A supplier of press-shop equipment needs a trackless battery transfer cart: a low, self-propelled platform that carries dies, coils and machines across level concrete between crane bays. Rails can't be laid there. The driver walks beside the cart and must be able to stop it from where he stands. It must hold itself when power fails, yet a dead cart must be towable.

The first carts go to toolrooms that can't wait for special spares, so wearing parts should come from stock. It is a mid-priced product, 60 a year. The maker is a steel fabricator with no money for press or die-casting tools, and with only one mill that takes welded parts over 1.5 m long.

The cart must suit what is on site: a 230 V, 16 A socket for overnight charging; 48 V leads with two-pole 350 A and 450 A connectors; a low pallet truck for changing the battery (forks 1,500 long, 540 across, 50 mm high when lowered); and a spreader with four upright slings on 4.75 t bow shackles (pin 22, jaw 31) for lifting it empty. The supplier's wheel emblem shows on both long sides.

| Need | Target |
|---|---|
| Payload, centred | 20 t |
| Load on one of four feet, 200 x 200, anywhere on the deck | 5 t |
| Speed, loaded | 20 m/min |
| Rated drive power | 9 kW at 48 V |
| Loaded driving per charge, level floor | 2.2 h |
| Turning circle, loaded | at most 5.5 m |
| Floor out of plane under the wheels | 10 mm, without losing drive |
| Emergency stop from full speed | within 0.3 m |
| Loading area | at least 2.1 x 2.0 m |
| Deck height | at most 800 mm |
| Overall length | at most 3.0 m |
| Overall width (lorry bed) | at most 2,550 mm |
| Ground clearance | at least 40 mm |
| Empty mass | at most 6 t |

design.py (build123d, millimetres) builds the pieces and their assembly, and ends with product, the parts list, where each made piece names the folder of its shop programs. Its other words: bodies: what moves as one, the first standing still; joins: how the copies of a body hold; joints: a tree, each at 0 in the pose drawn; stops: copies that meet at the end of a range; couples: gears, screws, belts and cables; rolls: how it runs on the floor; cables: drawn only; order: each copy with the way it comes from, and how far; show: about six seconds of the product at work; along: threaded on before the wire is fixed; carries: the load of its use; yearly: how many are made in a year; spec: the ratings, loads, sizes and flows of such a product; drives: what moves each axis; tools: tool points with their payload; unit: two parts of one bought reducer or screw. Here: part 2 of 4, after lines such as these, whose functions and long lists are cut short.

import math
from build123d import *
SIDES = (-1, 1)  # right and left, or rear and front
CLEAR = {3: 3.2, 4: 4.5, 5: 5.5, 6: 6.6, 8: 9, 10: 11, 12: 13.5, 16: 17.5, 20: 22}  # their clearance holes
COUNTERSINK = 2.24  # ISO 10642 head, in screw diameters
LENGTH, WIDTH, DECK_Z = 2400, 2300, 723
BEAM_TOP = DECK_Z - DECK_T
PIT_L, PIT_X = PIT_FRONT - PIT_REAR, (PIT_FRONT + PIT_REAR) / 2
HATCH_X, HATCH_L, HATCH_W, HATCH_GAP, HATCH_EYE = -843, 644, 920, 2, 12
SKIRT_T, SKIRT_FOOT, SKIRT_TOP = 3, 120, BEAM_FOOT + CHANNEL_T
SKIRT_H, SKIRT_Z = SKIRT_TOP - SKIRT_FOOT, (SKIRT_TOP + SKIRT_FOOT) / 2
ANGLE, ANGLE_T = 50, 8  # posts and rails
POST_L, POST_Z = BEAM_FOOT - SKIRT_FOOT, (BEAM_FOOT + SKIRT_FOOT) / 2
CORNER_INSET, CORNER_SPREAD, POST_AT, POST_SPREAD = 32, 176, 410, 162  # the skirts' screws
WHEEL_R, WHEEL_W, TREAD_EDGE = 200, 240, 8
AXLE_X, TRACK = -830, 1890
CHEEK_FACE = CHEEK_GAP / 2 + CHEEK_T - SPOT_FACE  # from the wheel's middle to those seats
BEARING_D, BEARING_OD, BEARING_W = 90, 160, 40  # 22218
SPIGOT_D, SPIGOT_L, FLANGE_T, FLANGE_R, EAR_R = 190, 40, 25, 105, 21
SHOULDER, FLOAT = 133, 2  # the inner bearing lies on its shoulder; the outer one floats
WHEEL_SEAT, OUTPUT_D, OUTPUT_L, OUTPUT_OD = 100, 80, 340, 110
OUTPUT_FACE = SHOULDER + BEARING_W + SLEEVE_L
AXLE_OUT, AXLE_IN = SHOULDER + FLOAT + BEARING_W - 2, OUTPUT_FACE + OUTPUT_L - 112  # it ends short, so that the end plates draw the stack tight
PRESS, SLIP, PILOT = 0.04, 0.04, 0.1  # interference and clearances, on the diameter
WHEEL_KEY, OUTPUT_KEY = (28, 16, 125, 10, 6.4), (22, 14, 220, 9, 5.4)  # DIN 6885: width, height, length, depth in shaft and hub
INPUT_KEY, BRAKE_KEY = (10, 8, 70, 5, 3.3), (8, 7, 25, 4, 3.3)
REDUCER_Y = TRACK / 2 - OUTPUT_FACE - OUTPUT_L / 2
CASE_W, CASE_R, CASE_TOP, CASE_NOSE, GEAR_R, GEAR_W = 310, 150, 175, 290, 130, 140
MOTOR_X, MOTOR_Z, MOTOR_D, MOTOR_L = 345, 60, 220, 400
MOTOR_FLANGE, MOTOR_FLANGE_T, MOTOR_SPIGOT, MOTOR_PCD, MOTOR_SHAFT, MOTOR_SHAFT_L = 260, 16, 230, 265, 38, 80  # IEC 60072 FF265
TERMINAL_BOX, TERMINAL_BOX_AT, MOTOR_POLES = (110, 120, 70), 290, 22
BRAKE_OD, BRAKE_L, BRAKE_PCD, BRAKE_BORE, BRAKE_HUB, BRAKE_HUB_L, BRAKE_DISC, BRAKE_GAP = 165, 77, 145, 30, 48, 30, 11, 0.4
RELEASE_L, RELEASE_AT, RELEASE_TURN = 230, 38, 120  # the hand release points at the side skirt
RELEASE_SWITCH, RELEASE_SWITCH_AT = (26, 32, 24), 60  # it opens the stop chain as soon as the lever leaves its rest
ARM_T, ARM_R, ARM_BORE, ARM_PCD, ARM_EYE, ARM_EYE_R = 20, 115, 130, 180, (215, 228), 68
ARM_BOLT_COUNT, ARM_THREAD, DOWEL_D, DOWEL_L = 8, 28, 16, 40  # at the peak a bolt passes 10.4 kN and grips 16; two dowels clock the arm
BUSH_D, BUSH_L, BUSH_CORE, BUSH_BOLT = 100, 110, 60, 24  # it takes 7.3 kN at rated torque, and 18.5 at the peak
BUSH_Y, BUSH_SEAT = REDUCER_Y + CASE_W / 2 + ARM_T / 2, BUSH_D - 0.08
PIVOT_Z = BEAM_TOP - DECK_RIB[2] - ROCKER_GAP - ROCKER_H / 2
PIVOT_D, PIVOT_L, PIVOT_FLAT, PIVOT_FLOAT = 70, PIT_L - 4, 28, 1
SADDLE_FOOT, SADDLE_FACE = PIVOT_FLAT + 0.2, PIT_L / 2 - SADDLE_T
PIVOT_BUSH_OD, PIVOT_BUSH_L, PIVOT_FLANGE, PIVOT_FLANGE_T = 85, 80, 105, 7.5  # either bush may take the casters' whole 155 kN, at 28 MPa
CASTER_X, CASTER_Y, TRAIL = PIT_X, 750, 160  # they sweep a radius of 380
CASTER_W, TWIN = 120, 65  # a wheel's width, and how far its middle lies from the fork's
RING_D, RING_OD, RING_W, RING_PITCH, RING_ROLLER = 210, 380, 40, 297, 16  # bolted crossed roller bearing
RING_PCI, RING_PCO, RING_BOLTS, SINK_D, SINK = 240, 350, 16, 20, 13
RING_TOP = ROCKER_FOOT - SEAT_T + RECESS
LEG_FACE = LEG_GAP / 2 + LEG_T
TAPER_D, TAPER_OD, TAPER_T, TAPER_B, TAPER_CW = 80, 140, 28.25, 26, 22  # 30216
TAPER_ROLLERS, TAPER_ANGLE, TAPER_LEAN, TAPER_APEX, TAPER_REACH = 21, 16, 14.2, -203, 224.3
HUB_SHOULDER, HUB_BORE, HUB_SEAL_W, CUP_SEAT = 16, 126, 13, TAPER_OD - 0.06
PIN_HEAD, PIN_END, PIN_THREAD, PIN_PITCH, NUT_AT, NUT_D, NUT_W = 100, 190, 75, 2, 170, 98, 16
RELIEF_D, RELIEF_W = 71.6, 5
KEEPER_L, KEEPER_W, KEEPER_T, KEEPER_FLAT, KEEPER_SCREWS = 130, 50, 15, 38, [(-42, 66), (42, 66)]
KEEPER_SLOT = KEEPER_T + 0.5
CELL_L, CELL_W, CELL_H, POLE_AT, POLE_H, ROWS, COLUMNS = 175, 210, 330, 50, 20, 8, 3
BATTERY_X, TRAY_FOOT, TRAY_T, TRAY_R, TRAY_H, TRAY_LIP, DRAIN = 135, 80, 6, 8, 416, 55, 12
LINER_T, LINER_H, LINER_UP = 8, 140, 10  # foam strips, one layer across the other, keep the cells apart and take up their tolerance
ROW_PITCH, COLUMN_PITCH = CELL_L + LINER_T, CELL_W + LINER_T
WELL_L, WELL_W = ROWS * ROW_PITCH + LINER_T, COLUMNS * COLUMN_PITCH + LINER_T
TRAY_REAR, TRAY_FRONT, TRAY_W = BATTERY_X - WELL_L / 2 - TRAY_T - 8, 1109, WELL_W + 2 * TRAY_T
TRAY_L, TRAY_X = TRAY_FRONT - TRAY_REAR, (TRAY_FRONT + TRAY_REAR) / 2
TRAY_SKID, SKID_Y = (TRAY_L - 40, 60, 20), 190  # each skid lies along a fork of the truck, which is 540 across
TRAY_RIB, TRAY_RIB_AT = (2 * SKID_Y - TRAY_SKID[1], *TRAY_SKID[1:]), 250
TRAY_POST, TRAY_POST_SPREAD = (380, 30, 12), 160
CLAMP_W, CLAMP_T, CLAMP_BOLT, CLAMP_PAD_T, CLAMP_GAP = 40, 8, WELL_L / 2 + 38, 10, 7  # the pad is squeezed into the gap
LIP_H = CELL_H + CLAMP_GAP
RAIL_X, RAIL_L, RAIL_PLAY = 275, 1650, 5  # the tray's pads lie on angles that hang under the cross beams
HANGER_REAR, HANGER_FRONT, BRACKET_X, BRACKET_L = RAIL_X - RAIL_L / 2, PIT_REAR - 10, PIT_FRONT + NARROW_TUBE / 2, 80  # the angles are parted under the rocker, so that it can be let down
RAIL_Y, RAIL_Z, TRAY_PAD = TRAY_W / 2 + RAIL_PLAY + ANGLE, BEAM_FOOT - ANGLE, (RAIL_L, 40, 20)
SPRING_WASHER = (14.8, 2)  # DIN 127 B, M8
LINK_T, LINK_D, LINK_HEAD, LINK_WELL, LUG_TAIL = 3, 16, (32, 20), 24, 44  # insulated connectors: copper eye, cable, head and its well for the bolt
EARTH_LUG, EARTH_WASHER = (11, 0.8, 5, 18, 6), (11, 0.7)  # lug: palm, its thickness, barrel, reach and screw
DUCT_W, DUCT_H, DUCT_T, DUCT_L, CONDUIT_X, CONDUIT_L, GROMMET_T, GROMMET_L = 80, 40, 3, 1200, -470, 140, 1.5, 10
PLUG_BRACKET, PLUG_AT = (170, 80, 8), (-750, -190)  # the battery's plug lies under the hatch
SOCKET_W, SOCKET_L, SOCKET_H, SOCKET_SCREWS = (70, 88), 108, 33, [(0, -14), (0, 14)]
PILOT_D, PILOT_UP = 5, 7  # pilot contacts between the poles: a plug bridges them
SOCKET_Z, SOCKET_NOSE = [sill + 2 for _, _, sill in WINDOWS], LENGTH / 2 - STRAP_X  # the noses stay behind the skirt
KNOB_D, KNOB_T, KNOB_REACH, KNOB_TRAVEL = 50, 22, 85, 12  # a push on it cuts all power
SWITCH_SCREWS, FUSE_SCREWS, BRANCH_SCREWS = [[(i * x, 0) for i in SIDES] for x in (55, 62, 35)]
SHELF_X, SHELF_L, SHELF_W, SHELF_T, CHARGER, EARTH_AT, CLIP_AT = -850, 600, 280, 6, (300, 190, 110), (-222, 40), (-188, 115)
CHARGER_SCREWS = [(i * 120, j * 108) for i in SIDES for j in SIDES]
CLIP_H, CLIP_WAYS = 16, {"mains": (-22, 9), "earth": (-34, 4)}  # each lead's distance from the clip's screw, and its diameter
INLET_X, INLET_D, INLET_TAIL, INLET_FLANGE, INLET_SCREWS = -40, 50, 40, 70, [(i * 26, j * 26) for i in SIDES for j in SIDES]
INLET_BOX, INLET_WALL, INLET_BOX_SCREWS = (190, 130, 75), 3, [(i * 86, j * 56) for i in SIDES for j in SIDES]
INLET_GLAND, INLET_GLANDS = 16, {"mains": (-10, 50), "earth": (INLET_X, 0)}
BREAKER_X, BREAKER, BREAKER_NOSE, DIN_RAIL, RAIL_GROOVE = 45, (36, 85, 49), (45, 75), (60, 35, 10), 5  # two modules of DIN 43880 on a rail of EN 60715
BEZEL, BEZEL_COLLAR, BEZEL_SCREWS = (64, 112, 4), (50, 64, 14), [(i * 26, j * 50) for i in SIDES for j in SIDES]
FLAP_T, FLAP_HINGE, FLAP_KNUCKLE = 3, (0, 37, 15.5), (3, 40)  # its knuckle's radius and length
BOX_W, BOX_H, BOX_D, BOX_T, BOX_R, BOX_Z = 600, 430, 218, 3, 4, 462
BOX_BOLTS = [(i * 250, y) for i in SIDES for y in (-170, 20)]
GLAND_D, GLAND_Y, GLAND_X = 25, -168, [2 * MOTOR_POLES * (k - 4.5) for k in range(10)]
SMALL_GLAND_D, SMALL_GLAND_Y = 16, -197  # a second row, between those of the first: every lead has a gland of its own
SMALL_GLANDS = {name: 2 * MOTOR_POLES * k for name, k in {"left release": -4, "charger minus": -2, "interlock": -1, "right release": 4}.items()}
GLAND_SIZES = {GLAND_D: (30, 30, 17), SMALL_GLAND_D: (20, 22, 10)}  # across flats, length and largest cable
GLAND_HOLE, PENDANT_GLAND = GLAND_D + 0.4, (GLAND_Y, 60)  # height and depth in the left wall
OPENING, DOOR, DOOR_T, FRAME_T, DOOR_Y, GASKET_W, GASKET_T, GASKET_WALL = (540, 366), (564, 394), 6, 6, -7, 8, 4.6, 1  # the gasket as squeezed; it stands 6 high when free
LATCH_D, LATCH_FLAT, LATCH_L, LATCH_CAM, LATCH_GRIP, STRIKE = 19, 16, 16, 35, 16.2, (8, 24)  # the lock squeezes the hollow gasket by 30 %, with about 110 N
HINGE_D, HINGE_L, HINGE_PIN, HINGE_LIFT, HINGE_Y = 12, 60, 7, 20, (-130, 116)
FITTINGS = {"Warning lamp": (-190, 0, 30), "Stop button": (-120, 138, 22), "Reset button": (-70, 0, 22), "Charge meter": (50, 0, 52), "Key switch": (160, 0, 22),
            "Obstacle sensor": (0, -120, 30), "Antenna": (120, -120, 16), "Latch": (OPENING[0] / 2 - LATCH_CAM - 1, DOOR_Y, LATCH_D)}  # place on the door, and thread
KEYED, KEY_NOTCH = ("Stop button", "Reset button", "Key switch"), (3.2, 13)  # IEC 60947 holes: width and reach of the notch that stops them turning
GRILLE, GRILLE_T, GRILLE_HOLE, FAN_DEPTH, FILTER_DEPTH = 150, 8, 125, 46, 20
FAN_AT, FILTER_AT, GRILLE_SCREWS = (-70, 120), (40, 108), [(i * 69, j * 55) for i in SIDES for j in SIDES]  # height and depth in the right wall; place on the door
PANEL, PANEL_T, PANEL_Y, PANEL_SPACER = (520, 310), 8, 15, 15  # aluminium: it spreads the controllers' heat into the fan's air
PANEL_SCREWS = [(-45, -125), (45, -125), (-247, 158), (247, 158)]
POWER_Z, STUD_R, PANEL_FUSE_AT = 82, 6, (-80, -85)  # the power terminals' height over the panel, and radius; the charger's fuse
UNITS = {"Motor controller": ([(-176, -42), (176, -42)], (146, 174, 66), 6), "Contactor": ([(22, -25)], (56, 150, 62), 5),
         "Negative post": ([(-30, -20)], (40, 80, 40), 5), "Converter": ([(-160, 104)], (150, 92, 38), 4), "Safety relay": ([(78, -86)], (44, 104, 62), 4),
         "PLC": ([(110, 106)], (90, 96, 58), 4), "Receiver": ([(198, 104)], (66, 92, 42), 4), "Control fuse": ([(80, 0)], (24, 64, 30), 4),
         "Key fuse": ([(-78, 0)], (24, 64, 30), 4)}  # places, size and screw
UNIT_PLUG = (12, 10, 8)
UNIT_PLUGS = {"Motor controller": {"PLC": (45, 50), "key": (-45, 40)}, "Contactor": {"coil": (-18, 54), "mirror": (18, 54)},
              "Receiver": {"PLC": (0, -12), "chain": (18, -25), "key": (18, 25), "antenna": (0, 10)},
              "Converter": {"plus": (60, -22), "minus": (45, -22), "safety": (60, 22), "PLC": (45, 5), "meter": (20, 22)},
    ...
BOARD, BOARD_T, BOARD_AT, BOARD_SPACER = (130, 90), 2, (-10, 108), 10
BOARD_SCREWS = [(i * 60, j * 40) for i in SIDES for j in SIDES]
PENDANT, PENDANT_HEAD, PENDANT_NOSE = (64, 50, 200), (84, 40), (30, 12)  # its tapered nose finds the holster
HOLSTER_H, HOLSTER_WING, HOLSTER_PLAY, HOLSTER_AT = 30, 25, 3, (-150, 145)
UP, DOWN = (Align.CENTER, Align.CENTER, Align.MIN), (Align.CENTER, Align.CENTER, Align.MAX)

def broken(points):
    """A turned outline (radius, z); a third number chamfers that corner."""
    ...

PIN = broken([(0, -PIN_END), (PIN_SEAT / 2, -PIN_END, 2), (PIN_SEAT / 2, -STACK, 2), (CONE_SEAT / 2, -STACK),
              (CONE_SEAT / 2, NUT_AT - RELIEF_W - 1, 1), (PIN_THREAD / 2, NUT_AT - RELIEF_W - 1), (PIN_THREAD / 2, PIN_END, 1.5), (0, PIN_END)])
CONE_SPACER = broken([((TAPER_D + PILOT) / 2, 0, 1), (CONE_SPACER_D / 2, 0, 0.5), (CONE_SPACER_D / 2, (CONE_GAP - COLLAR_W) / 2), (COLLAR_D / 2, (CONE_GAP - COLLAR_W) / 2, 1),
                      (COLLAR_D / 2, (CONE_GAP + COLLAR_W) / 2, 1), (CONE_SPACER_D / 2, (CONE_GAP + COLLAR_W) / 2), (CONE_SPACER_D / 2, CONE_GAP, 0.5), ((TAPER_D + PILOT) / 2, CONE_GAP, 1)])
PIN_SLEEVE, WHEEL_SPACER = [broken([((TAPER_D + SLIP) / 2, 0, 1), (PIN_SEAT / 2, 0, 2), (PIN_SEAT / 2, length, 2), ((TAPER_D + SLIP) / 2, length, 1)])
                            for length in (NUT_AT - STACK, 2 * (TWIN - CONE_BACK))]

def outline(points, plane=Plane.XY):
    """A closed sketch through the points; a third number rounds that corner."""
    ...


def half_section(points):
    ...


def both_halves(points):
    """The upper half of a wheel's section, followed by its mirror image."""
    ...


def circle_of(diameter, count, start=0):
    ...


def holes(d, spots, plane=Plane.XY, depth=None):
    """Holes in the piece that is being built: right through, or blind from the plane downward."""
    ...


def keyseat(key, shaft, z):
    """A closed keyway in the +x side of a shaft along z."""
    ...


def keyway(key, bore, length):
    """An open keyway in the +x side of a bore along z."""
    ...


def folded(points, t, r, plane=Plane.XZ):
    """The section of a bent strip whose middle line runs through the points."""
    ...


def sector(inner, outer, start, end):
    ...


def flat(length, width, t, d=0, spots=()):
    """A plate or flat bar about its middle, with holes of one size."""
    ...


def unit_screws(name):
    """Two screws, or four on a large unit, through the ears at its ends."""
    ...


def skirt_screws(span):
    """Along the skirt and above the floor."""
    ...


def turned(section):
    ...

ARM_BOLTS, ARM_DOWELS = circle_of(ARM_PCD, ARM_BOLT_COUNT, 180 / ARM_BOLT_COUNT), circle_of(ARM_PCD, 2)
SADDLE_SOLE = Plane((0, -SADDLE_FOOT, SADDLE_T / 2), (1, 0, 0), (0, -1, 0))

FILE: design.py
def make_caster_pin():
    with BuildPart() as pin:
        revolve(half_section(PIN), axis=Axis.Z)
        with Locations((0, 0, NUT_AT - 1)):  # relief behind the M75 x 2 thread
            Cylinder(PIN_THREAD / 2, RELIEF_W, align=DOWN, mode=Mode.SUBTRACT)
            Cylinder(RELIEF_D / 2, RELIEF_W, align=DOWN)
        with Locations((KEEPER_FLAT, 0, -LEG_FACE - KEEPER_T / 2)):  # slot for the keeper
            Box(PIN_HEAD, PIN_HEAD, KEEPER_SLOT, align=(Align.MIN, Align.CENTER, Align.CENTER), mode=Mode.SUBTRACT)
    return pin.part


def make_pin_sleeve():
    return turned(PIN_SLEEVE)


def make_wheel_spacer():
    return turned(WHEEL_SPACER)


def make_cone_spacer():
    return turned(CONE_SPACER)


KEEPER_Y = KEEPER_FLAT + 0.2 + KEEPER_W / 2
KEEPER_HOLES = [(x, y - KEEPER_Y) for x, y in KEEPER_SCREWS]


def make_keeper():
    return flat(KEEPER_L, KEEPER_W, KEEPER_T, CLEAR[12], KEEPER_HOLES)


# Battery tray

CLAMP_Y = [i * COLUMN_PITCH / 2 for i in SIDES]
LIP_TAPS = [(y, CLAMP_BOLT - WELL_L / 2) for y in CLAMP_Y]
CLAMP_L, CLAMP_HOLES = 2 * (CLAMP_BOLT + 16), [(i * CLAMP_BOLT, 0) for i in SIDES]
DRAINS = [(BATTERY_X - TRAY_X + k * ROW_PITCH, y) for k in (-3, 0, 3, 5) for y in CLAMP_Y]


def make_battery_tray():
    side = (TRAY_W - TRAY_T) / 2
    with BuildPart() as tray:
        extrude(folded([(-side, TRAY_H), (-side, TRAY_T / 2), (side, TRAY_T / 2), (side, TRAY_H)], TRAY_T, TRAY_R, Plane.YZ), amount=TRAY_L / 2, both=True)
        holes(DRAIN, DRAINS)
    return tray.part


def make_tray_end():
    """Lies flat: x across the tray, y up; its lip carries the clamp bars."""
    lip = LIP_H - TRAY_T / 2
    with BuildPart() as end:
        extrude(folded([(0, TRAY_T / 2), (lip, TRAY_T / 2), (lip, TRAY_LIP)], TRAY_T, TRAY_R, Plane.YZ), amount=WELL_W / 2, both=True)
        fillet(end.edges().filter_by(Axis.Z).group_by(Axis.Y)[0], TRAY_R)
        holes(6, LIP_TAPS, Plane.XZ.offset(-lip))  # M6
    return end.part


PAD_TAPS, TRAY_POST_TAPS = [(BRACKET_X - RAIL_X, 0)], [(i * TRAY_POST_SPREAD, 0) for i in SIDES]
PLUG_INSET = PLUG_BRACKET[0] / 2 - 40
PLUG_TAPS = [(PLUG_INSET + x, y) for x, y in SOCKET_SCREWS]


def make_tray_pad():
    return flat(*TRAY_PAD, 12, PAD_TAPS)  # M12


def make_tray_post():
    return flat(*TRAY_POST, 8, TRAY_POST_TAPS)  # M8


def make_tray_rib():
    return flat(*TRAY_RIB)


def make_tray_skid():
    return flat(*TRAY_SKID)


def make_plug_bracket():
    return flat(*PLUG_BRACKET, 6, PLUG_TAPS)  # M6


def make_side_liner():
    return flat(WELL_L, LINER_H, LINER_T)

def make_end_liner():
    return flat(WELL_W, LINER_H, LINER_T)


def make_cell_clamp():
    return flat(CLAMP_L, CLAMP_W, CLAMP_T, CLEAR[6], CLAMP_HOLES)


def make_clamp_pad():
    return flat(WELL_L - 2 * LINER_T, CLAMP_W, CLAMP_PAD_T)


# Control box: a filter fan blows 60 m3/h through it, which with its walls takes the 350 W of full power away at 14 K

RIGHT_WALL = Plane.YZ.offset(BOX_W / 2)
FAN_TAPS, FILTER_TAPS = [[(u + x, v + y) for x, y in GRILLE_SCREWS] for u, v in (FAN_AT, FILTER_AT)]


def shell_holes():
    """The holes of the box's back: diameter and places."""
    return [(GLAND_HOLE, [(x, GLAND_Y) for x in GLAND_X]), (SMALL_GLAND_D + 0.4, [(x, SMALL_GLAND_Y) for x in SMALL_GLANDS.values()]),
            (CLEAR[8], BOX_BOLTS), (CLEAR[6], PANEL_SCREWS)]


def make_box_shell():
    side = (BOX_W - BOX_T) / 2
    with BuildPart() as shell:
        extrude(folded([(-side, BOX_D), (-side, BOX_T / 2), (side, BOX_T / 2), (side, BOX_D)], BOX_T, BOX_R), amount=BOX_H / 2, both=True)
        for d, spots in shell_holes():
            holes(d, spots)
        holes(GLAND_HOLE, [PENDANT_GLAND], Plane.YZ.offset(-side))
        with Locations((side, *FAN_AT)):
            Box(2 * BOX_T, GRILLE_HOLE, GRILLE_HOLE, mode=Mode.SUBTRACT)
        holes(4, FAN_TAPS, RIGHT_WALL, BOX_T)  # M4
    return shell.part


def make_box_end():
    half, depth = BOX_W / 2 - BOX_T, BOX_D - BOX_T
    with BuildPart() as end:
        extrude(outline([(-half, 0, BOX_R), (half, 0, BOX_R), (half, depth), (-half, depth)]), amount=BOX_T)
    return end.part


def make_door_frame():
    with BuildPart() as frame:
        with BuildSketch():
            Rectangle(BOX_W, BOX_H)
            with Locations((0, DOOR_Y)):
                RectangleRounded(*OPENING, 4, mode=Mode.SUBTRACT)
            with Locations((OPENING[0] / 2, DOOR_Y)):  # tongue for the lock's cam
                RectangleRounded(2 * STRIKE[0], STRIKE[1], 3)
        extrude(amount=FRAME_T)
    return frame.part


def flatted(play):
    """The lock's barrel: two flats stop it turning."""
    with BuildSketch() as barrel:
        Circle((LATCH_D + play) / 2)
        Rectangle(2 * LATCH_D, LATCH_FLAT + play, mode=Mode.INTERSECT)
    return barrel.sketch


def make_door():
    with BuildPart() as door:
        with BuildSketch():
            with Locations((0, DOOR_Y)):
                RectangleRounded(*DOOR, 5)
            for name, (x, y, d) in FITTINGS.items():
                with Locations((x, y)):
                    if name == "Latch":
                        add(flatted(0.3), mode=Mode.SUBTRACT)
                    else:
                        Circle((d + 0.3) / 2, mode=Mode.SUBTRACT)
                    if name in KEYED:
                        Rectangle(*KEY_NOTCH, align=(Align.CENTER, Align.MIN), mode=Mode.SUBTRACT)
            with Locations(FILTER_AT):
                Rectangle(GRILLE_HOLE, GRILLE_HOLE, mode=Mode.SUBTRACT)
        extrude(amount=DOOR_T)
        holes(4, FILTER_TAPS)  # M4
    return door.part


def panel_taps(d):
    fuse = [(PANEL_FUSE_AT[0] + y, PANEL_FUSE_AT[1] + x) for x, y in BRANCH_SCREWS] if d == 5 else []
    return [(x + u, y + v) for name, (places, _, screw) in UNITS.items() if screw == d for x, y in places for u, v in unit_screws(name)] + fuse


BOARD_POSTS = [(BOARD_AT[0] + x, BOARD_AT[1] + y) for x, y in BOARD_SCREWS]


def make_electrical_panel():
    with BuildPart() as panel:
        with BuildSketch():
            with Locations((0, PANEL_Y)):
                RectangleRounded(*PANEL, 5)
        extrude(amount=PANEL_T)
        holes(CLEAR[6], PANEL_SCREWS)
        holes(CLEAR[3], BOARD_POSTS)
        for d in (4, 5, 6):
            holes(d, panel_taps(d))
    return panel.part


def make_relay_board():
    with BuildPart() as board:
        with BuildSketch():
            Rectangle(*BOARD)
        extrude(amount=BOARD_T)
        holes(CLEAR[3], BOARD_SCREWS)
    return board.part


HOLSTER_SIDE, HOLSTER_RISE = PENDANT[0] / 2 + HOLSTER_PLAY + BOX_T / 2, PENDANT[1] + 2 * HOLSTER_PLAY + BOX_T / 2
HOLSTER = [(-HOLSTER_SIDE - HOLSTER_WING, BOX_T / 2), (-HOLSTER_SIDE, BOX_T / 2), (-HOLSTER_SIDE, HOLSTER_RISE),
           (HOLSTER_SIDE, HOLSTER_RISE), (HOLSTER_SIDE, BOX_T / 2), (HOLSTER_SIDE + HOLSTER_WING, BOX_T / 2)]


def make_holster():
    with BuildPart() as holster:
        extrude(folded(HOLSTER, BOX_T, BOX_R), amount=HOLSTER_H / 2, both=True)
    return holster.part


# Bought parts: screws and nuts

HEXAGON = {6: (10, 4), 8: (13, 5.3), 10: (16, 6.4), 12: (18, 7.5), 16: (24, 10), 20: (30, 12.5), 24: (36, 15)}  # across flats, head height
PAN_HEAD = {3: (5.6, 2.4), 4: (8, 3.1), 5: (9.5, 3.7), 6: (12, 4.6), 8: (16, 6)}


def hexagon(across, height, z=0):
    with BuildPart() as head:
        with BuildSketch(Plane.XY.offset(z)):
            RegularPolygon(across / 2, 6, major_radius=False)
        extrude(amount=height)
    return head.part


def make_hex_bolt(d, length):
    with BuildPart() as bolt:  # ISO 4017
        add(hexagon(*HEXAGON[d]))
        Cylinder(d / 2, length, align=DOWN)
    return bolt.part


def make_cap_screw(d, length):
    with BuildPart() as screw:  # ISO 4762
        Cylinder(0.75 * d + (d < 12) * 0.5, d, align=UP)
        Cylinder(d / 2, length, align=DOWN)
        add(hexagon(0.8 * d, d / 2, d / 2), mode=Mode.SUBTRACT)
    return screw.part


def make_pan_screw(d, length):
    across, height = PAN_HEAD[d]
    with BuildPart() as screw:  # ISO 7045
        Cylinder(across / 2, height, align=UP)
        fillet(screw.edges().group_by(Axis.Z)[-1], 0.55 * height)
        Cylinder(d / 2, length, align=DOWN)
        with Locations((0, 0, height)):
            Box(d, d / 5, height, mode=Mode.SUBTRACT)
            Box(d / 5, d, height, mode=Mode.SUBTRACT)
    return screw.part


def make_countersunk_screw(d, length):
    head = COUNTERSINK * d / 2
    with BuildPart() as screw:  # ISO 10642
        revolve(half_section([(0, 0), (head, 0), (d / 2, d / 2 - head), (d / 2, -length), (0, -length)]), axis=Axis.Z)
        add(hexagon(0.6 * d, 0.45 * d, -0.45 * d), mode=Mode.SUBTRACT)
    return screw.part


def make_set_screw(d, length):
    with BuildPart() as screw:  # ISO 4026
        Cylinder(d / 2, length, align=DOWN)
        add(hexagon(d / 2, 0.4 * d, -0.4 * d), mode=Mode.SUBTRACT)
    return screw.part


def make_nut(across, height, d):
    with BuildPart() as nut:  # also the hexagon standoffs and the panel nuts
        add(hexagon(across, height))
        holes(d, [(0, 0)])
    return nut.part


def make_spring_washer():
    across, t = SPRING_WASHER
    with BuildPart() as washer:
        Cylinder(across / 2, t, align=UP)
        holes(8.8, [(0, 0)])
        with Locations(Location((across / 2, 0, t / 2), (30, 0, 0))):
            Box(across / 2, 0.5, 4 * t, mode=Mode.SUBTRACT)
    return washer.part


def make_dowel():
    r = DOWEL_D / 2
    return turned(broken([(0, 0), (r, 0, 0.2 * r), (r, DOWEL_L, 0.2 * r), (0, DOWEL_L)]))  # ISO 2338


def make_key(key):
    with BuildPart() as bar:  # DIN 6885 A, lying along z with its underside on x = 0
        with BuildSketch(Plane.YZ):
            SlotOverall(key[2], key[0], rotation=90)
        extrude(amount=key[1])
    return bar.part


def make_grease_nipple():
    with BuildPart() as nipple:  # DIN 71412 A, M6
        add(hexagon(7, 3))
        revolve(half_section([(1, -5.5), (3, -5.5), (3, 3), (2.5, 4.4), (2.5, 5.8), (3.25, 6.8), (3.25, 7.9), (1.6, 10), (0, 10), (0, 0), (1, 0)]), axis=Axis.Z)
    return nipple.part


def make_angle_nipple():
    with BuildPart() as nipple:  # DIN 71412 C, M6; its head points along +y
        add(hexagon(9, 12.5))
        Cylinder(3, 5.5, align=DOWN)
        head = [(0, 0), (3, 0), (3, 4.5), (2.5, 5.9), (2.5, 7.3), (3.25, 8.3), (3.25, 9.4), (1.6, 12), (0, 12)]
        revolve(outline(head, Plane.XY.offset(8)), axis=Axis((0, 0, 8), (0, 1, 0)))
        holes(2, [(0, 0)], Plane.XY.offset(8), 13.5)
    return nipple.part


# Bought parts: bearings and seals

RACE_R, ROLLER_D, ROLLER_L, ROLLER_LEAN, ROLLERS = 73, 17, 14, 9, 18


def make_spherical_outer_ring():
    with BuildPart() as ring:
        Cylinder(BEARING_OD / 2, BEARING_W)
        chamfer(ring.edges().filter_by(GeomType.CIRCLE), 1.5)
        Sphere(RACE_R, mode=Mode.SUBTRACT)
    return ring.part


def make_spherical_inner_ring():
    half, track = BEARING_W / 2, RACE_R - 0.4 - ROLLER_D / 2
    with BuildPart() as ring:
        revolve(half_section(broken([(BEARING_D / 2, -half, 1.5), (53, -half), (57, 0), (53, half), (BEARING_D / 2, half, 1.5)])), axis=Axis.Z)
        with Locations(*[Rot(0, 0, 360 * k / ROLLERS) * Rot(0, row * ROLLER_LEAN, 0) * Pos(track, 0, 0) for row in SIDES for k in range(ROLLERS)]):
            Cylinder(ROLLER_D / 2, ROLLER_L)
    return ring.part


def make_taper_outer_ring():
    slope = math.tan(math.radians(TAPER_ANGLE))
    with BuildPart() as ring:
        Cylinder(TAPER_OD / 2, TAPER_CW, align=UP)
        fillet(ring.edges().filter_by(GeomType.CIRCLE).sort_by(Axis.Z)[0], 2)
        Cone(0.05 - TAPER_APEX * slope, 0.05 + (TAPER_CW - TAPER_APEX) * slope, TAPER_CW, align=UP, mode=Mode.SUBTRACT)
    return ring.part


def make_taper_inner_ring():
    half = math.radians(TAPER_ANGLE - TAPER_LEAN)  # the roller's own taper
    slope, long = math.tan(math.radians(TAPER_LEAN) - half), 0.68 * TAPER_B
    face, low, high = TAPER_T - TAPER_B, TAPER_T - 0.87 * TAPER_B, TAPER_T - 0.19 * TAPER_B  # the raceway lies between two ribs
    r_low, r_high = [(z - TAPER_APEX) * slope + 0.2 for z in (low, high)]
    with BuildPart() as ring:
        revolve(half_section([(TAPER_D / 2, face), (r_low + 2, face), (r_low + 2, low), (r_low, low), (r_high, high), (r_high + 5, high), (r_high + 5, TAPER_T),
                              (TAPER_D / 2, TAPER_T, 2.5)]), axis=Axis.Z)
        with Locations(*[Rot(0, 0, 360 * k / TAPER_ROLLERS) * Pos(0, 0, TAPER_APEX) * Rot(0, TAPER_LEAN, 0) * Pos(0, 0, TAPER_REACH) for k in range(TAPER_ROLLERS)]):
            Cone((TAPER_REACH - long / 2) * math.tan(half), (TAPER_REACH + long / 2) * math.tan(half), long)
    return ring.part


def make_slewing_outer_ring():
    r, h, c = RING_PITCH / 2 + 0.25, RING_ROLLER * 0.707, RING_W / 2
    with BuildPart() as ring:
        revolve(half_section(broken([(r, 0), (RING_OD / 2, 0, 2), (RING_OD / 2, RING_W, 2), (r, RING_W), (r, c + h), (r + h, c), (r, c - h)])), axis=Axis.Z)
        holes(14, circle_of(RING_PCO, RING_BOLTS))
        holes(SINK_D, circle_of(RING_PCO, RING_BOLTS), Plane.XY.offset(RING_W), SINK)
    return ring.part


def make_slewing_inner_ring():
    r, h, c = RING_PITCH / 2, RING_ROLLER * 0.707, RING_W / 2
    with BuildPart() as ring:
        revolve(half_section(broken([(RING_D / 2, 0, 2), (r - 0.25, 0), (r - 0.25, c - h), (r, c - h), (r + h, c), (r, c + h), (r - 0.25, c + h), (r - 0.25, RING_W),
                                     (RING_D / 2, RING_W, 2)])), axis=Axis.Z)
        holes(12, circle_of(RING_PCI, RING_BOLTS))
    return ring.part


def make_seal(d, od, w):
    """Rotary shaft seal: the air side is z = 0."""
    r, h = d / 2, (od - d) / 2
    case = [(0.93, 0), (1, 0.1), (1, 0.9), (0.93, 1), (0.76, 1), (0.72, 0.95), (0.72, 0.28)]
    lip = [(0.3, 0.28), (0.25, 0.42), (0.36, 0.6), (0.36, 0.88), (0.23, 0.95), (0, 0.72), (0.2, 0.28), (0.22, 0)]
    return turned([*[(r + a * h, b * w) for a, b in case], *[(r + a * w, b * w) for a, b in lip]])


def make_locknut():
    with BuildPart() as nut:
        Cylinder(NUT_D / 2, NUT_W, align=UP)
        holes(PIN_THREAD, [(0, 0)])
        with PolarLocations(NUT_D / 2, 4):  # slots for the hook spanner
            Box(7, 8, 2 * NUT_W, mode=Mode.SUBTRACT)
    return nut.part


def make_rocker_bush():
    """Its flange stands on z = 0."""
    r, nose = PIVOT_D / 2, PIVOT_FLANGE_T - PIVOT_BUSH_L
    return turned(broken([(r, nose, 1), (PIVOT_BUSH_OD / 2, nose, 1), (PIVOT_BUSH_OD / 2, 0), (PIVOT_FLANGE / 2, 0), (PIVOT_FLANGE / 2, PIVOT_FLANGE_T), (r, PIVOT_FLANGE_T, 2)]))


def make_rubber_bush():
    return turned(both_halves([(BUSH_D / 2, 0), (BUSH_D / 2, BUSH_L / 2 - 6), (BUSH_CORE / 2, BUSH_L / 2 - 4), (BUSH_CORE / 2, BUSH_L / 2), (BUSH_BOLT / 2 + 0.25, BUSH_L / 2)]))


# Bought parts: the drive. The reducer's case lies as on the cart; the others stand on z with their keys at +x.

INPUT_PLANE = Plane((MOTOR_X, 0, MOTOR_Z), (0, 0, 1), (1, 0, 0))
CASE_PADS = [Plane((0, side * CASE_W / 2, 0), (1, 0, 0), (0, side, 0)) for side in SIDES]
INPUT_L = MOTOR_X - math.sqrt(GEAR_R ** 2 - (MOTOR_Z - 15) ** 2) - 1  # its pinion ends at the output's wheel
MOTOR_BOLTS, BRAKE_BOLTS = circle_of(MOTOR_PCD, 4, 45), circle_of(BRAKE_PCD, 3)
INPUT_KEY_Z, BRAKE_KEY_Z = -MOTOR_SHAFT_L / 2 - 2, MOTOR_L + BRAKE_DISC + BRAKE_HUB_L / 2


def case_outline(inset):
    with BuildSketch(Plane.XZ) as side:
        Circle(CASE_R - inset)
        add(outline([(0, inset - CASE_R), (170, inset - CASE_R, 40), (CASE_NOSE - inset, inset - 70, 30), (CASE_NOSE - inset, CASE_TOP - inset, 25),
                     (-60, CASE_TOP - inset, 50), (inset - CASE_R, 0)]))
    return side.sketch


def make_reducer_case():
    with BuildPart() as case:
        extrude(case_outline(0), amount=CASE_W / 2 - 6, both=True)
        Cylinder(ARM_R - 3, CASE_W, rotation=(90, 0, 0))  # machined pad on each side
        with Locations((185, 0, 20)):
            Cylinder(55, CASE_W - 4, rotation=(90, 0, 0))  # caps of the middle shaft's bearings
        with Locations((110, 0, CASE_TOP)):
            Box(200, 150, 16)  # inspection cover and breather
            Cylinder(11, 28, align=UP)
        with Locations((20 - CASE_R, 0, -40)):
            Cylinder(12, 44, rotation=(0, 90, 0))  # drain plug
        with BuildSketch(INPUT_PLANE):
            RectangleRounded(MOTOR_FLANGE, MOTOR_FLANGE, 24)
        extrude(amount=-20)
        extrude(case_outline(14), amount=CASE_W / 2 - 34, both=True, mode=Mode.SUBTRACT)  # oil room
        with Locations(INPUT_PLANE):
            Cylinder(85, MOTOR_X - CASE_NOSE + 10, align=DOWN)
        holes(OUTPUT_OD + PILOT, [(0, 0)], Plane.XZ)
        holes(60 + PILOT, [(0, 0)], INPUT_PLANE, 100)
        holes(80 + PILOT, [(0, 0)], INPUT_PLANE, 24.2)  # seat of the input bearing
        holes(MOTOR_SPIGOT + PILOT, [(0, 0)], INPUT_PLANE, 5)
        holes(12, MOTOR_BOLTS, INPUT_PLANE, 20)
        for pad in CASE_PADS:
            holes(16, ARM_BOLTS, pad, ARM_THREAD)
            holes(DOWEL_D, ARM_DOWELS, pad, DOWEL_L - ARM_T)
    return case.part


def make_reducer_output():
    with BuildPart() as shaft:
        revolve(half_section(both_halves([(GEAR_R, 0), (GEAR_R, GEAR_W / 2), (62, GEAR_W / 2), (62, CASE_W / 2 - 34.2), (OUTPUT_OD / 2, CASE_W / 2 - 34.2), (OUTPUT_OD / 2, OUTPUT_L / 2),
                                          (OUTPUT_D / 2 + 1, OUTPUT_L / 2), (OUTPUT_D / 2, OUTPUT_L / 2 - 1)])), axis=Axis.Z)
        keyway(OUTPUT_KEY, OUTPUT_D, OUTPUT_L)
    return shaft.part


def make_reducer_input():
    floor = -MOTOR_SHAFT_L - 4
    with BuildPart() as shaft:
        revolve(half_section([(MOTOR_SHAFT / 2, -6), (40, -6), (40, -24), (30, -24), (30, -100), (15, -115), (15, -INPUT_L), (0, -INPUT_L), (0, floor), (MOTOR_SHAFT / 2, floor)]), axis=Axis.Z)
        keyway(INPUT_KEY, MOTOR_SHAFT, -2 * floor)
    return shaft.part


def make_motor_stator():
    r, tail = MOTOR_D / 2, MOTOR_L - 22
    with BuildPart() as motor:
        with BuildSketch():
            RectangleRounded(MOTOR_FLANGE, MOTOR_FLANGE, 24)
        extrude(amount=MOTOR_FLANGE_T)
        revolve(half_section([(0, -4), (MOTOR_SPIGOT / 2, -4), (MOTOR_SPIGOT / 2, 0), (r - 6, 0), (r - 6, 40), (r, 40), (r, 280), (r + 2, 280), (r + 2, 350), (r, 350),
                              (r, MOTOR_L - 12), (r - 12, MOTOR_L), (0, MOTOR_L)]), axis=Axis.Z)  # yoke, and the band over the brushes
        with Locations((r - 12, 0, TERMINAL_BOX_AT)):
            Box(TERMINAL_BOX[2], TERMINAL_BOX[0], TERMINAL_BOX[1], align=(Align.MIN, Align.CENTER, Align.CENTER))
        with Locations(*[(r + 30, i * MOTOR_POLES, TERMINAL_BOX_AT - TERMINAL_BOX[1] / 2) for i in SIDES]):
            Cylinder(13, 20, align=DOWN)  # its two glands
        revolve(half_section([(0, 22), (92, 22), (92, 70), (66, 70), (66, 250), (92, 250), (92, tail), (0, tail)]), axis=Axis.Z, mode=Mode.SUBTRACT)
        holes(35 + PILOT, [(0, 0)], Plane.XY.offset(MOTOR_L), MOTOR_L + 4)
        holes(40 + PILOT, [(0, 0)], Plane.XY.offset(22), 26)
        holes(CLEAR[12], MOTOR_BOLTS, Plane.XY.offset(MOTOR_FLANGE_T), MOTOR_FLANGE_T)
        holes(8, BRAKE_BOLTS, Plane.XY.offset(MOTOR_L), 18)
    return motor.part


def make_motor_rotor():
    (r, stub), tail = [(d - SLIP / 2) / 2 for d in (MOTOR_SHAFT, BRAKE_BORE)], MOTOR_L - 22.2
    with BuildPart() as rotor:  # shaft, armature and commutator
        revolve(half_section([(0, -MOTOR_SHAFT_L), (r, -MOTOR_SHAFT_L), (r, -6), (20, -6), (20, 22.2), (25, 22.2), (25, 45), (58, 45), (65, 70), (65, 250), (58, 275), (48, 275),
                              (48, 345), (22, 345), (22, tail), (17.5, tail), (17.5, MOTOR_L + BRAKE_DISC), (stub, MOTOR_L + BRAKE_DISC), (stub, MOTOR_L + 45), (0, MOTOR_L + 45)]), axis=Axis.Z)
        keyseat(INPUT_KEY, MOTOR_SHAFT, INPUT_KEY_Z)
        keyseat(BRAKE_KEY, BRAKE_BORE, BRAKE_KEY_Z)
    return rotor.part


def make_brake_body():
    with BuildPart() as body:  # flange, armature plate and coil body on three sleeves
        Cylinder(BRAKE_OD / 2, BRAKE_L, align=UP)
        chamfer(body.edges().group_by(Axis.Z)[-1], 2)
        holes(BRAKE_OD, [(0, 0)], Plane.XY.offset(2 * BRAKE_DISC), BRAKE_DISC)
        with Locations(*BRAKE_BOLTS):
            Cylinder(6.5, 3 * BRAKE_DISC, align=UP)
        with BuildSketch(Plane.XY.offset(RELEASE_AT)):  # yoke and lever of the hand release, which latches for towing; it is drawn fixed
            add(sector(BRAKE_OD / 2 + 2, BRAKE_OD / 2 + 7, 84, 276))
        extrude(amount=8, both=True)
        with Locations((0, 0, RELEASE_AT)):
            Cylinder(5, BRAKE_OD + 20, rotation=(90, 0, 0))
        with Locations((-BRAKE_OD / 2 - 4, 0, RELEASE_AT)):
            Cylinder(6, RELEASE_L - BRAKE_OD / 2, rotation=(0, -90, 0), align=UP)
        with Locations((-RELEASE_L, 0, RELEASE_AT)):
            Sphere(14)
        with Locations((2 - BRAKE_OD / 2, 0, RELEASE_SWITCH_AT)):  # the release switch, whose plunger rests on the lever
            Box(*RELEASE_SWITCH, align=(Align.MAX, Align.CENTER, Align.CENTER))
            with Locations((-0.7 * RELEASE_SWITCH[0], 0)):
                Cylinder(3, RELEASE_SWITCH_AT - RELEASE_AT, align=DOWN)
        holes(BRAKE_HUB + 1, [(0, 0)])
        holes(8.4, BRAKE_BOLTS)
    return body.part


def make_brake_rotor():
    with BuildPart() as rotor:
        with Locations((0, 0, BRAKE_DISC + BRAKE_GAP / 2)):
            Cylinder(BRAKE_PCD / 2 - 11, BRAKE_DISC - BRAKE_GAP, align=UP)
        with Locations((0, 0, BRAKE_DISC)):
            Cylinder(BRAKE_HUB / 2, BRAKE_HUB_L, align=UP)
        holes(BRAKE_BORE, [(0, 0)])
        keyway(BRAKE_KEY, BRAKE_BORE, 2 * BRAKE_L)
    return rotor.part


# Bought parts: electrics, each standing on its mounting face

CELL_POLES = [(i * POLE_AT, 0) for i in SIDES]
ISOLATOR_STUD, ISOLATOR_NECK, FUSE_STUD, BRANCH_STUD = (24, 16), 45, 31, 15


def make_cell():
    with BuildPart() as cell:
        Box(CELL_L, CELL_W, CELL_H, align=UP)
        fillet(cell.edges().filter_by(Axis.Z), 6)
        with Locations((0, 0, CELL_H)):
            Cylinder(16, 6, align=UP)  # valve
            with Locations(*CELL_POLES):
                Cylinder(14, POLE_H, align=UP)
        holes(8, CELL_POLES, Plane.XY.offset(CELL_H + POLE_H), 16)
    return cell.part


def connector(heads, start, end):
    """A flexible cable along x, with a moulded head over each copper eye."""
    with BuildPart() as link:
        with BuildSketch(Plane.YZ.offset(start)):
            with Locations((0, LINK_D / 2 + 1)):
                Circle(LINK_D / 2)
        extrude(amount=end - start)
        with Locations(*heads):
            Cylinder(LINK_HEAD[0] / 2, LINK_HEAD[1], align=UP)
        holes(LINK_WELL, heads, Plane.XY.offset(LINK_HEAD[1]), LINK_HEAD[1] - LINK_T)
        holes(CLEAR[8], heads)
    return link.part


def make_link(span):
    return connector([(i * span / 2, 0) for i in SIDES], -span / 2, span / 2)


def make_cable_lug():
    return connector([(0, 0)], 0, LUG_TAIL)


def make_pole_bolt():
    plug = LINK_HEAD[1] - LINK_T - SPRING_WASHER[1]
    with BuildPart() as bolt:  # its plastic head closes the connector's well
        Cylinder(LINK_WELL / 2 - 0.2, plug, align=UP)
        add(hexagon(19, 8, plug))
        Cylinder(4, 16, align=DOWN)
    return bolt.part


def make_lug(palm, t, barrel, reach, screw):
    with BuildPart() as lug:  # its wire leaves along +x
        with BuildSketch():
            with Locations((palm / 3, 0)):
                SlotCenterToCenter(2 * palm / 3, palm)
        extrude(amount=t)
        with BuildSketch(Plane.YZ.offset(reach)):
            with Locations((0, barrel / 2)):
                Circle(barrel / 2)
        extrude(amount=-0.6 * reach)
        holes(0.7 * barrel, [(0, barrel / 2)], Plane.YZ.offset(reach), 0.4 * reach)
        holes(screw + 0.4, [(0, 0)])
    return lug.part


def make_earth_washer():
    with BuildPart() as washer:
        Cylinder(EARTH_WASHER[0] / 2, EARTH_WASHER[1], align=UP)
        holes(6.4, [(0, 0)])
        with PolarLocations(EARTH_WASHER[0] / 2, 10):  # teeth that bite through the paint
            Box(2, 1, 2, mode=Mode.SUBTRACT)
    return washer.part


def make_duct_grommet():
    with BuildPart() as grommet:  # its lip covers the duct's cut edge
        with BuildSketch():
            RectangleRounded(DUCT_W, DUCT_H, 2 * DUCT_T)
        extrude(amount=DUCT_T)
        with BuildSketch():
            RectangleRounded(DUCT_W - 2 * DUCT_T, DUCT_H - 2 * DUCT_T, DUCT_T)
        extrude(amount=-GROMMET_L)
        with BuildSketch():
            RectangleRounded(DUCT_W - 2 * (DUCT_T + GROMMET_T), DUCT_H - 2 * (DUCT_T + GROMMET_T), GROMMET_T)
        extrude(amount=GROMMET_L, both=True, mode=Mode.SUBTRACT)
    return grommet.part


def socket_case(width, nose):
    with BuildPart() as case:
        with Locations((nose, 0, 0)):
            Box(SOCKET_L, width, SOCKET_H, align=(Align.MAX, Align.CENTER, Align.MIN))
        fillet(case.edges().filter_by(Axis.X), 4)
    return case.part


def socket_poles(width, nose, mode):
    with Locations(*[(nose, i * width / 4, SOCKET_H / 2) for i in SIDES]):
        Box(60, width / 3, SOCKET_H / 2, mode=mode)
    with Locations(*[(nose, 0, SOCKET_H / 2 + j * PILOT_UP) for j in SIDES]):
        Cylinder(PILOT_D / 2, 40, rotation=(0, 90, 0), mode=mode)


def make_socket(width):
    """Two-pole battery connector; its mouth faces +x."""
    with BuildPart() as socket:
        add(socket_case(width, SOCKET_NOSE))
        socket_poles(width, SOCKET_NOSE, Mode.SUBTRACT)
        holes(CLEAR[6], SOCKET_SCREWS)
    return socket.part


def make_battery_plug():
    with BuildPart() as plug:
        add(socket_case(SOCKET_W[0], 0))
        socket_poles(SOCKET_W[0], 0, Mode.ADD)
    return plug.part


def make_isolator():
    with BuildPart() as switch:  # its knob reaches through the plate to the lower window
        Box(128, 56, 6, align=UP)
        Box(84, 56, 60, align=UP)
        with Locations(*[(i * ISOLATOR_STUD[0], j * ISOLATOR_STUD[1], 60) for i in SIDES for j in SIDES]):
            Cylinder(5, 20, align=UP)
        with Locations((ISOLATOR_STUD[0], 0, 60)):
            Box(20, 2 * ISOLATOR_STUD[1] + 20, 4, align=UP)  # joins the outputs of its two poles
        Cylinder(12, ISOLATOR_NECK, align=DOWN)
        holes(12.2, [(0, 0)], Plane.XY.offset(6), ISOLATOR_NECK + 6)
        holes(20.2, [(0, 0)], Plane.XY.offset(12 + KNOB_TRAVEL), 6 + KNOB_TRAVEL)  # the plunger's collar runs here
        holes(CLEAR[6], SWITCH_SCREWS)
    return switch.part


def make_isolator_knob():
    under = KNOB_T - KNOB_REACH
    return turned([(0, 12), (10, 12), (10, 6), (6, 6), (6, under), (KNOB_D / 2, under, 3), (KNOB_D / 2, -KNOB_REACH, 10), (0, -KNOB_REACH)])


def make_fuse():
    with BuildPart() as fuse:
        Box(144, 40, 6, align=UP)
        Box(100, 40, 42, align=UP)
        with Locations((-FUSE_STUD, 0, 42), (FUSE_STUD, 0, 42)):
            Cylinder(5, 20, align=UP)
        holes(CLEAR[6], FUSE_SCREWS)
    return fuse.part


def make_charger_fuse():
    with BuildPart() as fuse:
        Box(84, 28, 4, align=UP)
        Box(56, 28, 30, align=UP)
        with Locations((-BRANCH_STUD, 0, 30), (BRANCH_STUD, 0, 30)):
            Cylinder(2.5, 14, align=UP)
        holes(CLEAR[5], BRANCH_SCREWS)
    return fuse.part


def make_charger():
    with BuildPart() as charger:
        Box(CHARGER[0] - 30, CHARGER[1] + 50, 4, align=UP)
        Box(*CHARGER, align=UP)
        with Locations((0, 0, CHARGER[2])):
            with GridLocations(0, 20, 1, 9):  # cooling fins
                Box(CHARGER[0], 12, 40, mode=Mode.SUBTRACT)
        holes(CLEAR[6], CHARGER_SCREWS)
    return charger.part


def make_mains_inlet():
    with BuildPart() as inlet:
        Box(INLET_FLANGE, INLET_FLANGE, 5, align=UP)
        fillet(inlet.edges().filter_by(Axis.Z), 6)
        revolve(half_section([(0, -INLET_TAIL), (INLET_D / 2, -INLET_TAIL), (INLET_D / 2, 30), (22, 30), (22, 5), (0, 5)]), axis=Axis.Z)
        with PolarLocations(9, 3):
            Cylinder(2.5, 25, align=UP)
        holes(CLEAR[5], INLET_SCREWS)
    return inlet.part

def make_inlet_box():
    """Closes inlet and breaker from behind; the mains lead and the earth wire each leave by a gland."""
    (width, height, depth), room = INLET_BOX, INLET_BOX[2] - INLET_WALL
    with BuildPart() as box:
        Box(*INLET_BOX, align=UP)
        fillet(box.edges().filter_by(Axis.Z), 6)
        with BuildSketch():
            RectangleRounded(width - 2 * INLET_WALL, height - 2 * INLET_WALL, 3)
            with Locations(*INLET_BOX_SCREWS):  # corner posts
                RectangleRounded(16, 16, 4, mode=Mode.SUBTRACT)
        extrude(amount=room, mode=Mode.SUBTRACT)
        with Locations((BREAKER_X, 0, room)):
            Box(*DIN_RAIL, align=DOWN)
        holes(5, INLET_BOX_SCREWS, Plane.XY.reverse(), 14)
        for name, spot in INLET_GLANDS.items():
            with Locations((*spot, depth)):
                Cylinder(10, INLET_GLAND, align=UP)
            holes(CLIP_WAYS[name][1], [spot])
    return box.part


def make_breaker():
    """Its back lies on z = 0; lever and test button are drawn fixed."""
    with BuildPart() as breaker:
        Box(*BREAKER, align=UP)
        Box(BREAKER[0], *BREAKER_NOSE, align=UP)
        Box(*DIN_RAIL[:2], RAIL_GROOVE, align=UP, mode=Mode.SUBTRACT)
        with Locations((0, -6, BREAKER_NOSE[1])):
            Box(28, 8, 8, align=UP)  # lever
        with Locations((9, 13, BREAKER_NOSE[1])):
            Cylinder(4, 2, align=UP)  # test button
    return breaker.part


def make_breaker_bezel():
    (r, length), (width, height, depth) = FLAP_KNUCKLE, BEZEL_COLLAR
    with BuildPart() as bezel:
        with BuildSketch():
            RectangleRounded(*BEZEL[:2], 5)
        extrude(amount=BEZEL[2])
        Box(*BEZEL_COLLAR, align=UP)
        Box(width - 8, height - 8, depth, align=UP, mode=Mode.SUBTRACT)
        with Locations(*[(i * (length / 2 + r + 0.2), FLAP_HINGE[1]) for i in SIDES]):
            Box(2 * r, 2 * r, FLAP_HINGE[2] + r, align=UP)
        with Locations(FLAP_HINGE):
            Cylinder(r / 2 - 0.1, length + r, rotation=(0, 90, 0))
        holes(CLEAR[4], BEZEL_SCREWS)
    return bezel.part


def make_breaker_flap():
    (r, length), (width, height, depth) = FLAP_KNUCKLE, BEZEL_COLLAR
    with BuildPart() as flap:
        with Locations((0, 0, depth)):
            Box(width, height, FLAP_T, align=UP)
            Box(length, FLAP_HINGE[1], FLAP_T, align=(Align.CENTER, Align.MIN, Align.MIN))
            with Locations((0, -height / 2)):
                Box(20, 12, FLAP_T, align=UP)  # finger tab
        with Locations(FLAP_HINGE):
            Cylinder(r, length, rotation=(0, 90, 0))
            Cylinder(r / 2, length, rotation=(0, 90, 0), mode=Mode.SUBTRACT)
    return flap.part


def make_cable_clip():
    with BuildPart() as clip:
        extrude(outline([(8, 0), (8, 4), (-12, 4), (-12, CLIP_H, 4), (-41, CLIP_H, 4), (-41, 0)], Plane.XZ), amount=8, both=True)
        for x, d in CLIP_WAYS.values():
            holes(d, [(x, CLIP_H / 2)], Plane.XZ)
        holes(CLEAR[6], [(0, 0)])
    return clip.part


def make_grille(depth, fan):
    """A louvred filter, with or without a fan behind it; its mat and impeller are left out."""
    with BuildPart() as grille:
        with BuildSketch():
            RectangleRounded(GRILLE, GRILLE, 6)
        extrude(amount=GRILLE_T)
        Box(GRILLE_HOLE - 0.6, GRILLE_HOLE - 0.6, depth, align=DOWN)
        if fan:
            Cylinder(GRILLE_HOLE / 2 - 5, depth, align=DOWN, mode=Mode.SUBTRACT)
        else:
            Box(GRILLE_HOLE - 6, GRILLE_HOLE - 6, depth, align=DOWN, mode=Mode.SUBTRACT)
        with GridLocations(0, 12, 1, 9):
            Box(GRILLE_HOLE - 15, 7, GRILLE_T, align=UP, mode=Mode.SUBTRACT)
        holes(CLEAR[4], GRILLE_SCREWS)
    return grille.part


def make_door_gasket():
    with BuildPart() as gasket:
        for inset, mode in ((0, Mode.ADD), (GASKET_WALL, Mode.SUBTRACT)):
            with BuildSketch(Plane.XY.offset(inset)):
                RectangleRounded(*[side + 2 * (GASKET_W - inset) for side in OPENING], 4 + GASKET_W - inset)
                RectangleRounded(*[side + 2 * inset for side in OPENING], 4 + inset, mode=Mode.SUBTRACT)
            extrude(amount=GASKET_T - 2 * inset, mode=mode)
    return gasket.part


def unit(name, studs=()):
    """A cased unit with a mounting ear at each end, its power terminals and its keyed plugs."""
    _, (width, height, depth), d = UNITS[name]
    with BuildPart() as case:
        Box(width, height - 6 * d, depth, align=UP)
        fillet(case.edges().filter_by(Axis.Z), 4)
        Box(width, height, 4, align=UP)
        for spot in studs:
            with Locations(spot):
                Cylinder(STUD_R, POWER_Z + STUD_R, align=UP)
        for x, y in UNIT_PLUGS.get(name, {}).values():
            with Locations((x, y, depth)):
                Box(*UNIT_PLUG, align=UP)
                with Locations((UNIT_PLUG[0] / 4, UNIT_PLUG[1] / 2)):
                    Box(2, 3, UNIT_PLUG[2], align=UP)  # key
        holes(CLEAR[d], unit_screws(name))
    return case.part


CONTROLLER_STUDS = {"B+": (0, 62), "B-": (0, 22), "M1": (-MOTOR_POLES, -50), "M2": (MOTOR_POLES, -50)}
CONTACTOR_STUDS = {"in": (0, -45), "out": (0, 45)}


def make_motor_controller():
    return unit("Motor controller", CONTROLLER_STUDS.values())


def make_contactor():
    return unit("Contactor", CONTACTOR_STUDS.values())


def make_negative_post():
    return unit("Negative post", [(0, 0)])


def make_gland(d):
    across, length, bore = GLAND_SIZES[d]
    r = across / 2 - 0.5
    with BuildPart() as gland:
        add(hexagon(across, 7))
        revolve(half_section([(0, -10), (d / 2, -10), (d / 2, 7), (r, 7), (r, length, across / 6), (0, length)]), axis=Axis.Z)
        holes(bore, [(0, 0)])
    return gland.part


def make_gland_nut(d):
    return make_nut(GLAND_SIZES[d][0] + 2, 6, d)


def fitting(name, collar, proud, depth, pocket=None):
    """A round door fitting: collar in front, threaded body behind."""
    d = FITTINGS[name][2]
    with BuildPart() as body:
        revolve(half_section([(0, -depth), (d / 2, -depth), (d / 2, 0), (collar / 2, 0), (collar / 2, proud, min(proud, collar) / 3), (0, proud)]), axis=Axis.Z)
        if name in KEYED:
            Box(KEY_NOTCH[0] - 0.4, KEY_NOTCH[1] - 0.3, 3, align=(Align.CENTER, Align.MIN, Align.MAX))
        if pocket:
            holes(pocket[0], [(0, 0)], Plane.XY.offset(proud), pocket[1])
    return body.part


def make_stop_head():
    return turned([(0, 4), (9, 4), (9, 20), (20, 20, 1.5), (20, 39, 9), (0, 39)])


def make_reset_head():
    return turned([(0, 4), (9, 4), (9, 13, 1.5), (0, 13)])


def make_switch_key():
    with BuildPart() as key:
        with Locations((0, 0, 2)):
            Cylinder(9.5, 8, align=UP)
            Box(2, 8, 22, align=UP)
        with BuildSketch(Plane.YZ):
            with Locations((0, 32)):
                RectangleRounded(24, 20, 7)
        extrude(amount=1, both=True)
    return key.part


def make_latch():
    with BuildPart() as barrel:
        extrude(flatted(0), amount=-LATCH_L)
        revolve(half_section(broken([(0, 0), (11.5, 0), (11.5, 2.5, 1), (0, 2.5)])), axis=Axis.Z)
        holes(13.1, [(0, 0)])
    return barrel.part


def make_latch_cam():
    with BuildPart() as cam:  # the plug and its cam, which hooks behind the door frame's tongue
        with BuildSketch(Plane.XY.offset(-LATCH_GRIP)):
            with Locations((-8, 0)):
                Rectangle(LATCH_CAM + 8, 16, align=(Align.MIN, Align.CENTER))
        extrude(amount=-3)
        chamfer(cam.edges().filter_by(Axis.X).group_by(Axis.Z)[-1], 6, 2.5, reference=cam.faces().sort_by(Axis.Z)[-1])  # ramps draw the door onto its gasket
        with Locations((0, 0, -LATCH_GRIP - 3)):
            Cylinder(6.5, LATCH_GRIP + 5.5, align=UP)
        add(hexagon(8, 3.5, -LATCH_GRIP - 6.5))
        with Locations((0, 0, 2.5)):
            Box(2.3, 7.8, 20, mode=Mode.SUBTRACT)  # keyway
    return cam.part


def hinge_half(side):
    return [(0, side * HINGE_L / 2), (HINGE_D / 2, side * HINGE_L / 2, 4), (HINGE_D / 2, 0)]


def make_hinge_pin_half():
    return turned([*hinge_half(-1), (HINGE_PIN / 2, 0), (HINGE_PIN / 2, HINGE_LIFT - 1), (HINGE_PIN / 2 - 1, HINGE_LIFT), (0, HINGE_LIFT)])


def make_hinge_cap_half():
    return turned([*hinge_half(1), (HINGE_PIN / 2 + 0.1, 0), (HINGE_PIN / 2 + 0.1, HINGE_LIFT + 1), (0, HINGE_LIFT + 1)])


def make_pendant():
    """Hangs by its head; its back lies on z = 0 and its buttons face +z."""
    (width, depth, length), (nose, taper) = PENDANT, PENDANT_NOSE
    shank = length - PENDANT_HEAD[1] - nose
    with BuildPart() as pendant:
        with BuildSketch(Plane.XZ) as body:
            RectangleRounded(width, depth - 4, 6, align=(Align.CENTER, Align.MIN))
        extrude(amount=shank)
        with BuildSketch(Plane.XZ.offset(shank + nose)) as tip:
            with Locations((0, (depth - 4) / 2)):
                RectangleRounded(width - 2 * taper, depth - 4 - 2 * taper, 6)
        loft([body.sketch.moved(Pos(0, -shank)), tip.sketch])
        with Locations((0, PENDANT_HEAD[1] / 2)):
            Box(*PENDANT_HEAD, depth, align=UP)
            Cylinder(15, depth + 16, align=UP)  # stop button
        with Locations((0, -80)):
            with GridLocations(28, 30, 2, 3):  # start, horn, forward, back, left, right
                Cylinder(10, depth - 1, align=UP)
    return pendant.part


# Places

def at(x, y, z, up=(0, 0, 1), along=(1, 0, 0)):
    return Location(Plane((x, y, z), along, up))


def spread(base, spots, z=0, turn=Location()):
    return [base * Pos(x, y, z) * turn for x, y in spots]


def around(bases, spots, z=0):
    return [place for base in bases for place in spread(base, spots, z)]


FLIP, ACROSS, FACING_RIGHT, VERTICAL = Rot(180, 0, 0), (0, 1, 0), (0, -1, 0), (0, 0, 1)
CORNERS = [(e, s) for e in SIDES for s in SIDES]


def upright(x, y, first, second):
    """An angle that stands with its corner at x, y and its legs along the two level directions."""
    return at(x, y, POST_Z, second, Vector(first).cross(Vector(second)))


def plate_across(x, y, z, t, along=(1, 0, 0)):
    """A plate that stands along the cart, centred on y."""
    return at(x, y + t / 2, z, FACING_RIGHT, along)


HATCH_PLACE = Pos(HATCH_X, 0, BEAM_TOP)
SIDE_SKIRTS = [plate_across(0, s * (WIDTH + SKIRT_T) / 2, SKIRT_Z, SKIRT_T) for s in SIDES]
REAR_SKIRT, FRONT_SKIRT = [at(e * LENGTH / 2, 0, SKIRT_Z, (e, 0, 0), (0, e, 0)) for e in SIDES]
SKIRT_SCREWS = [*[at(x, s * (WIDTH / 2 + SKIRT_T), z, (0, s, 0)) for s in SIDES for x, z in skirt_screws(LENGTH)],
                *[at(e * (LENGTH / 2 + SKIRT_T), y, z, (e, 0, 0), ACROSS) for e in SIDES for y, z in skirt_screws(WIDTH)]]
SKIRT_POSTS = [*[upright(i * (POST_AT - ANGLE / 2), s * WIDTH / 2, (i, 0, 0), (0, -s, 0)) for s, i in CORNERS],
               *[upright(e * LENGTH / 2, i * (POST_AT - ANGLE / 2), (0, i, 0), (-e, 0, 0)) for e, i in CORNERS]]

AXLES = [at(AXLE_X, s * TRACK / 2, WHEEL_R, (0, s, 0), VERTICAL) for s in SIDES]  # z outward, keys up
HOUSINGS = [at(AXLE_X, s * (TRACK / 2 + i * CHEEK_FACE), WHEEL_R, (0, s * i, 0)) for s, i in CORNERS]  # inner, then outer
COVERS = [housing * Pos(0, 0, FLANGE_T) for housing in HOUSINGS]
SEAL_COVERS = [COVERS[0], COVERS[2] * Rot(0, 0, 180)]  # both with their nipples at the bottom
BEARINGS = [axle * Pos(0, 0, z) for axle in AXLES for z in (-SHOULDER - BEARING_W / 2, SHOULDER + FLOAT + BEARING_W / 2)]
END_PLATES = [axle * end for axle in AXLES for end in (Pos(0, 0, -OUTPUT_FACE - OUTPUT_L) * FLIP, Pos(0, 0, AXLE_OUT + 2))]
REDUCERS = [Pos(AXLE_X, s * REDUCER_Y, WHEEL_R) for s in SIDES]
MOTORS = [reducer * INPUT_PLANE.location for reducer in REDUCERS]
BRAKES = [motor * Pos(0, 0, MOTOR_L) * Rot(0, 0, s * RELEASE_TURN) for motor, s in zip(MOTORS, SIDES)]
ARMS = [at(AXLE_X, s * BUSH_Y, WHEEL_R, (0, s, 0)) for s in SIDES]
BUSHES = [at(AXLE_X + ARM_EYE[0], s * BUSH_Y, WHEEL_R + ARM_EYE[1], (0, -s, 0)) for s in SIDES]

ROCKER = at(PIT_X, 0, PIVOT_Z, along=ACROSS)
PIVOT_PLACE = at(PIT_X, 0, PIVOT_Z, (1, 0, 0), (0, 0, -1))  # flats down
SADDLES = [at(PIT_X + e * SADDLE_FACE, 0, PIVOT_Z, (e, 0, 0), (0, e, 0)) for e in SIDES]
RETAINERS = [saddle * SADDLE_SOLE.location for saddle in SADDLES]
SWIVELS = [Pos(CASTER_X, s * CASTER_Y, 0) for s in SIDES]
RINGS = [swivel * Pos(0, 0, RING_TOP) * FLIP for swivel in SWIVELS]
PINS = [swivel * at(-TRAIL, 0, WHEEL_R, ACROSS, VERTICAL) for swivel in SWIVELS]
CASTERS = [pin * Pos(0, 0, i * TWIN) for pin in PINS for i in SIDES]
TAPERS = [wheel * turn * Pos(0, 0, HUB_SHOULDER) for wheel in CASTERS for turn in (FLIP, Location())]
KEEPERS = [swivel * at(-TRAIL, -LEG_FACE, WHEEL_R + KEEPER_Y, FACING_RIGHT) for swivel in SWIVELS]

CELL_SPOTS = [(BATTERY_X + (row - (ROWS - 1) / 2) * ROW_PITCH, (column - (COLUMNS - 1) / 2) * COLUMN_PITCH) for column in range(COLUMNS) for row in range(ROWS)]
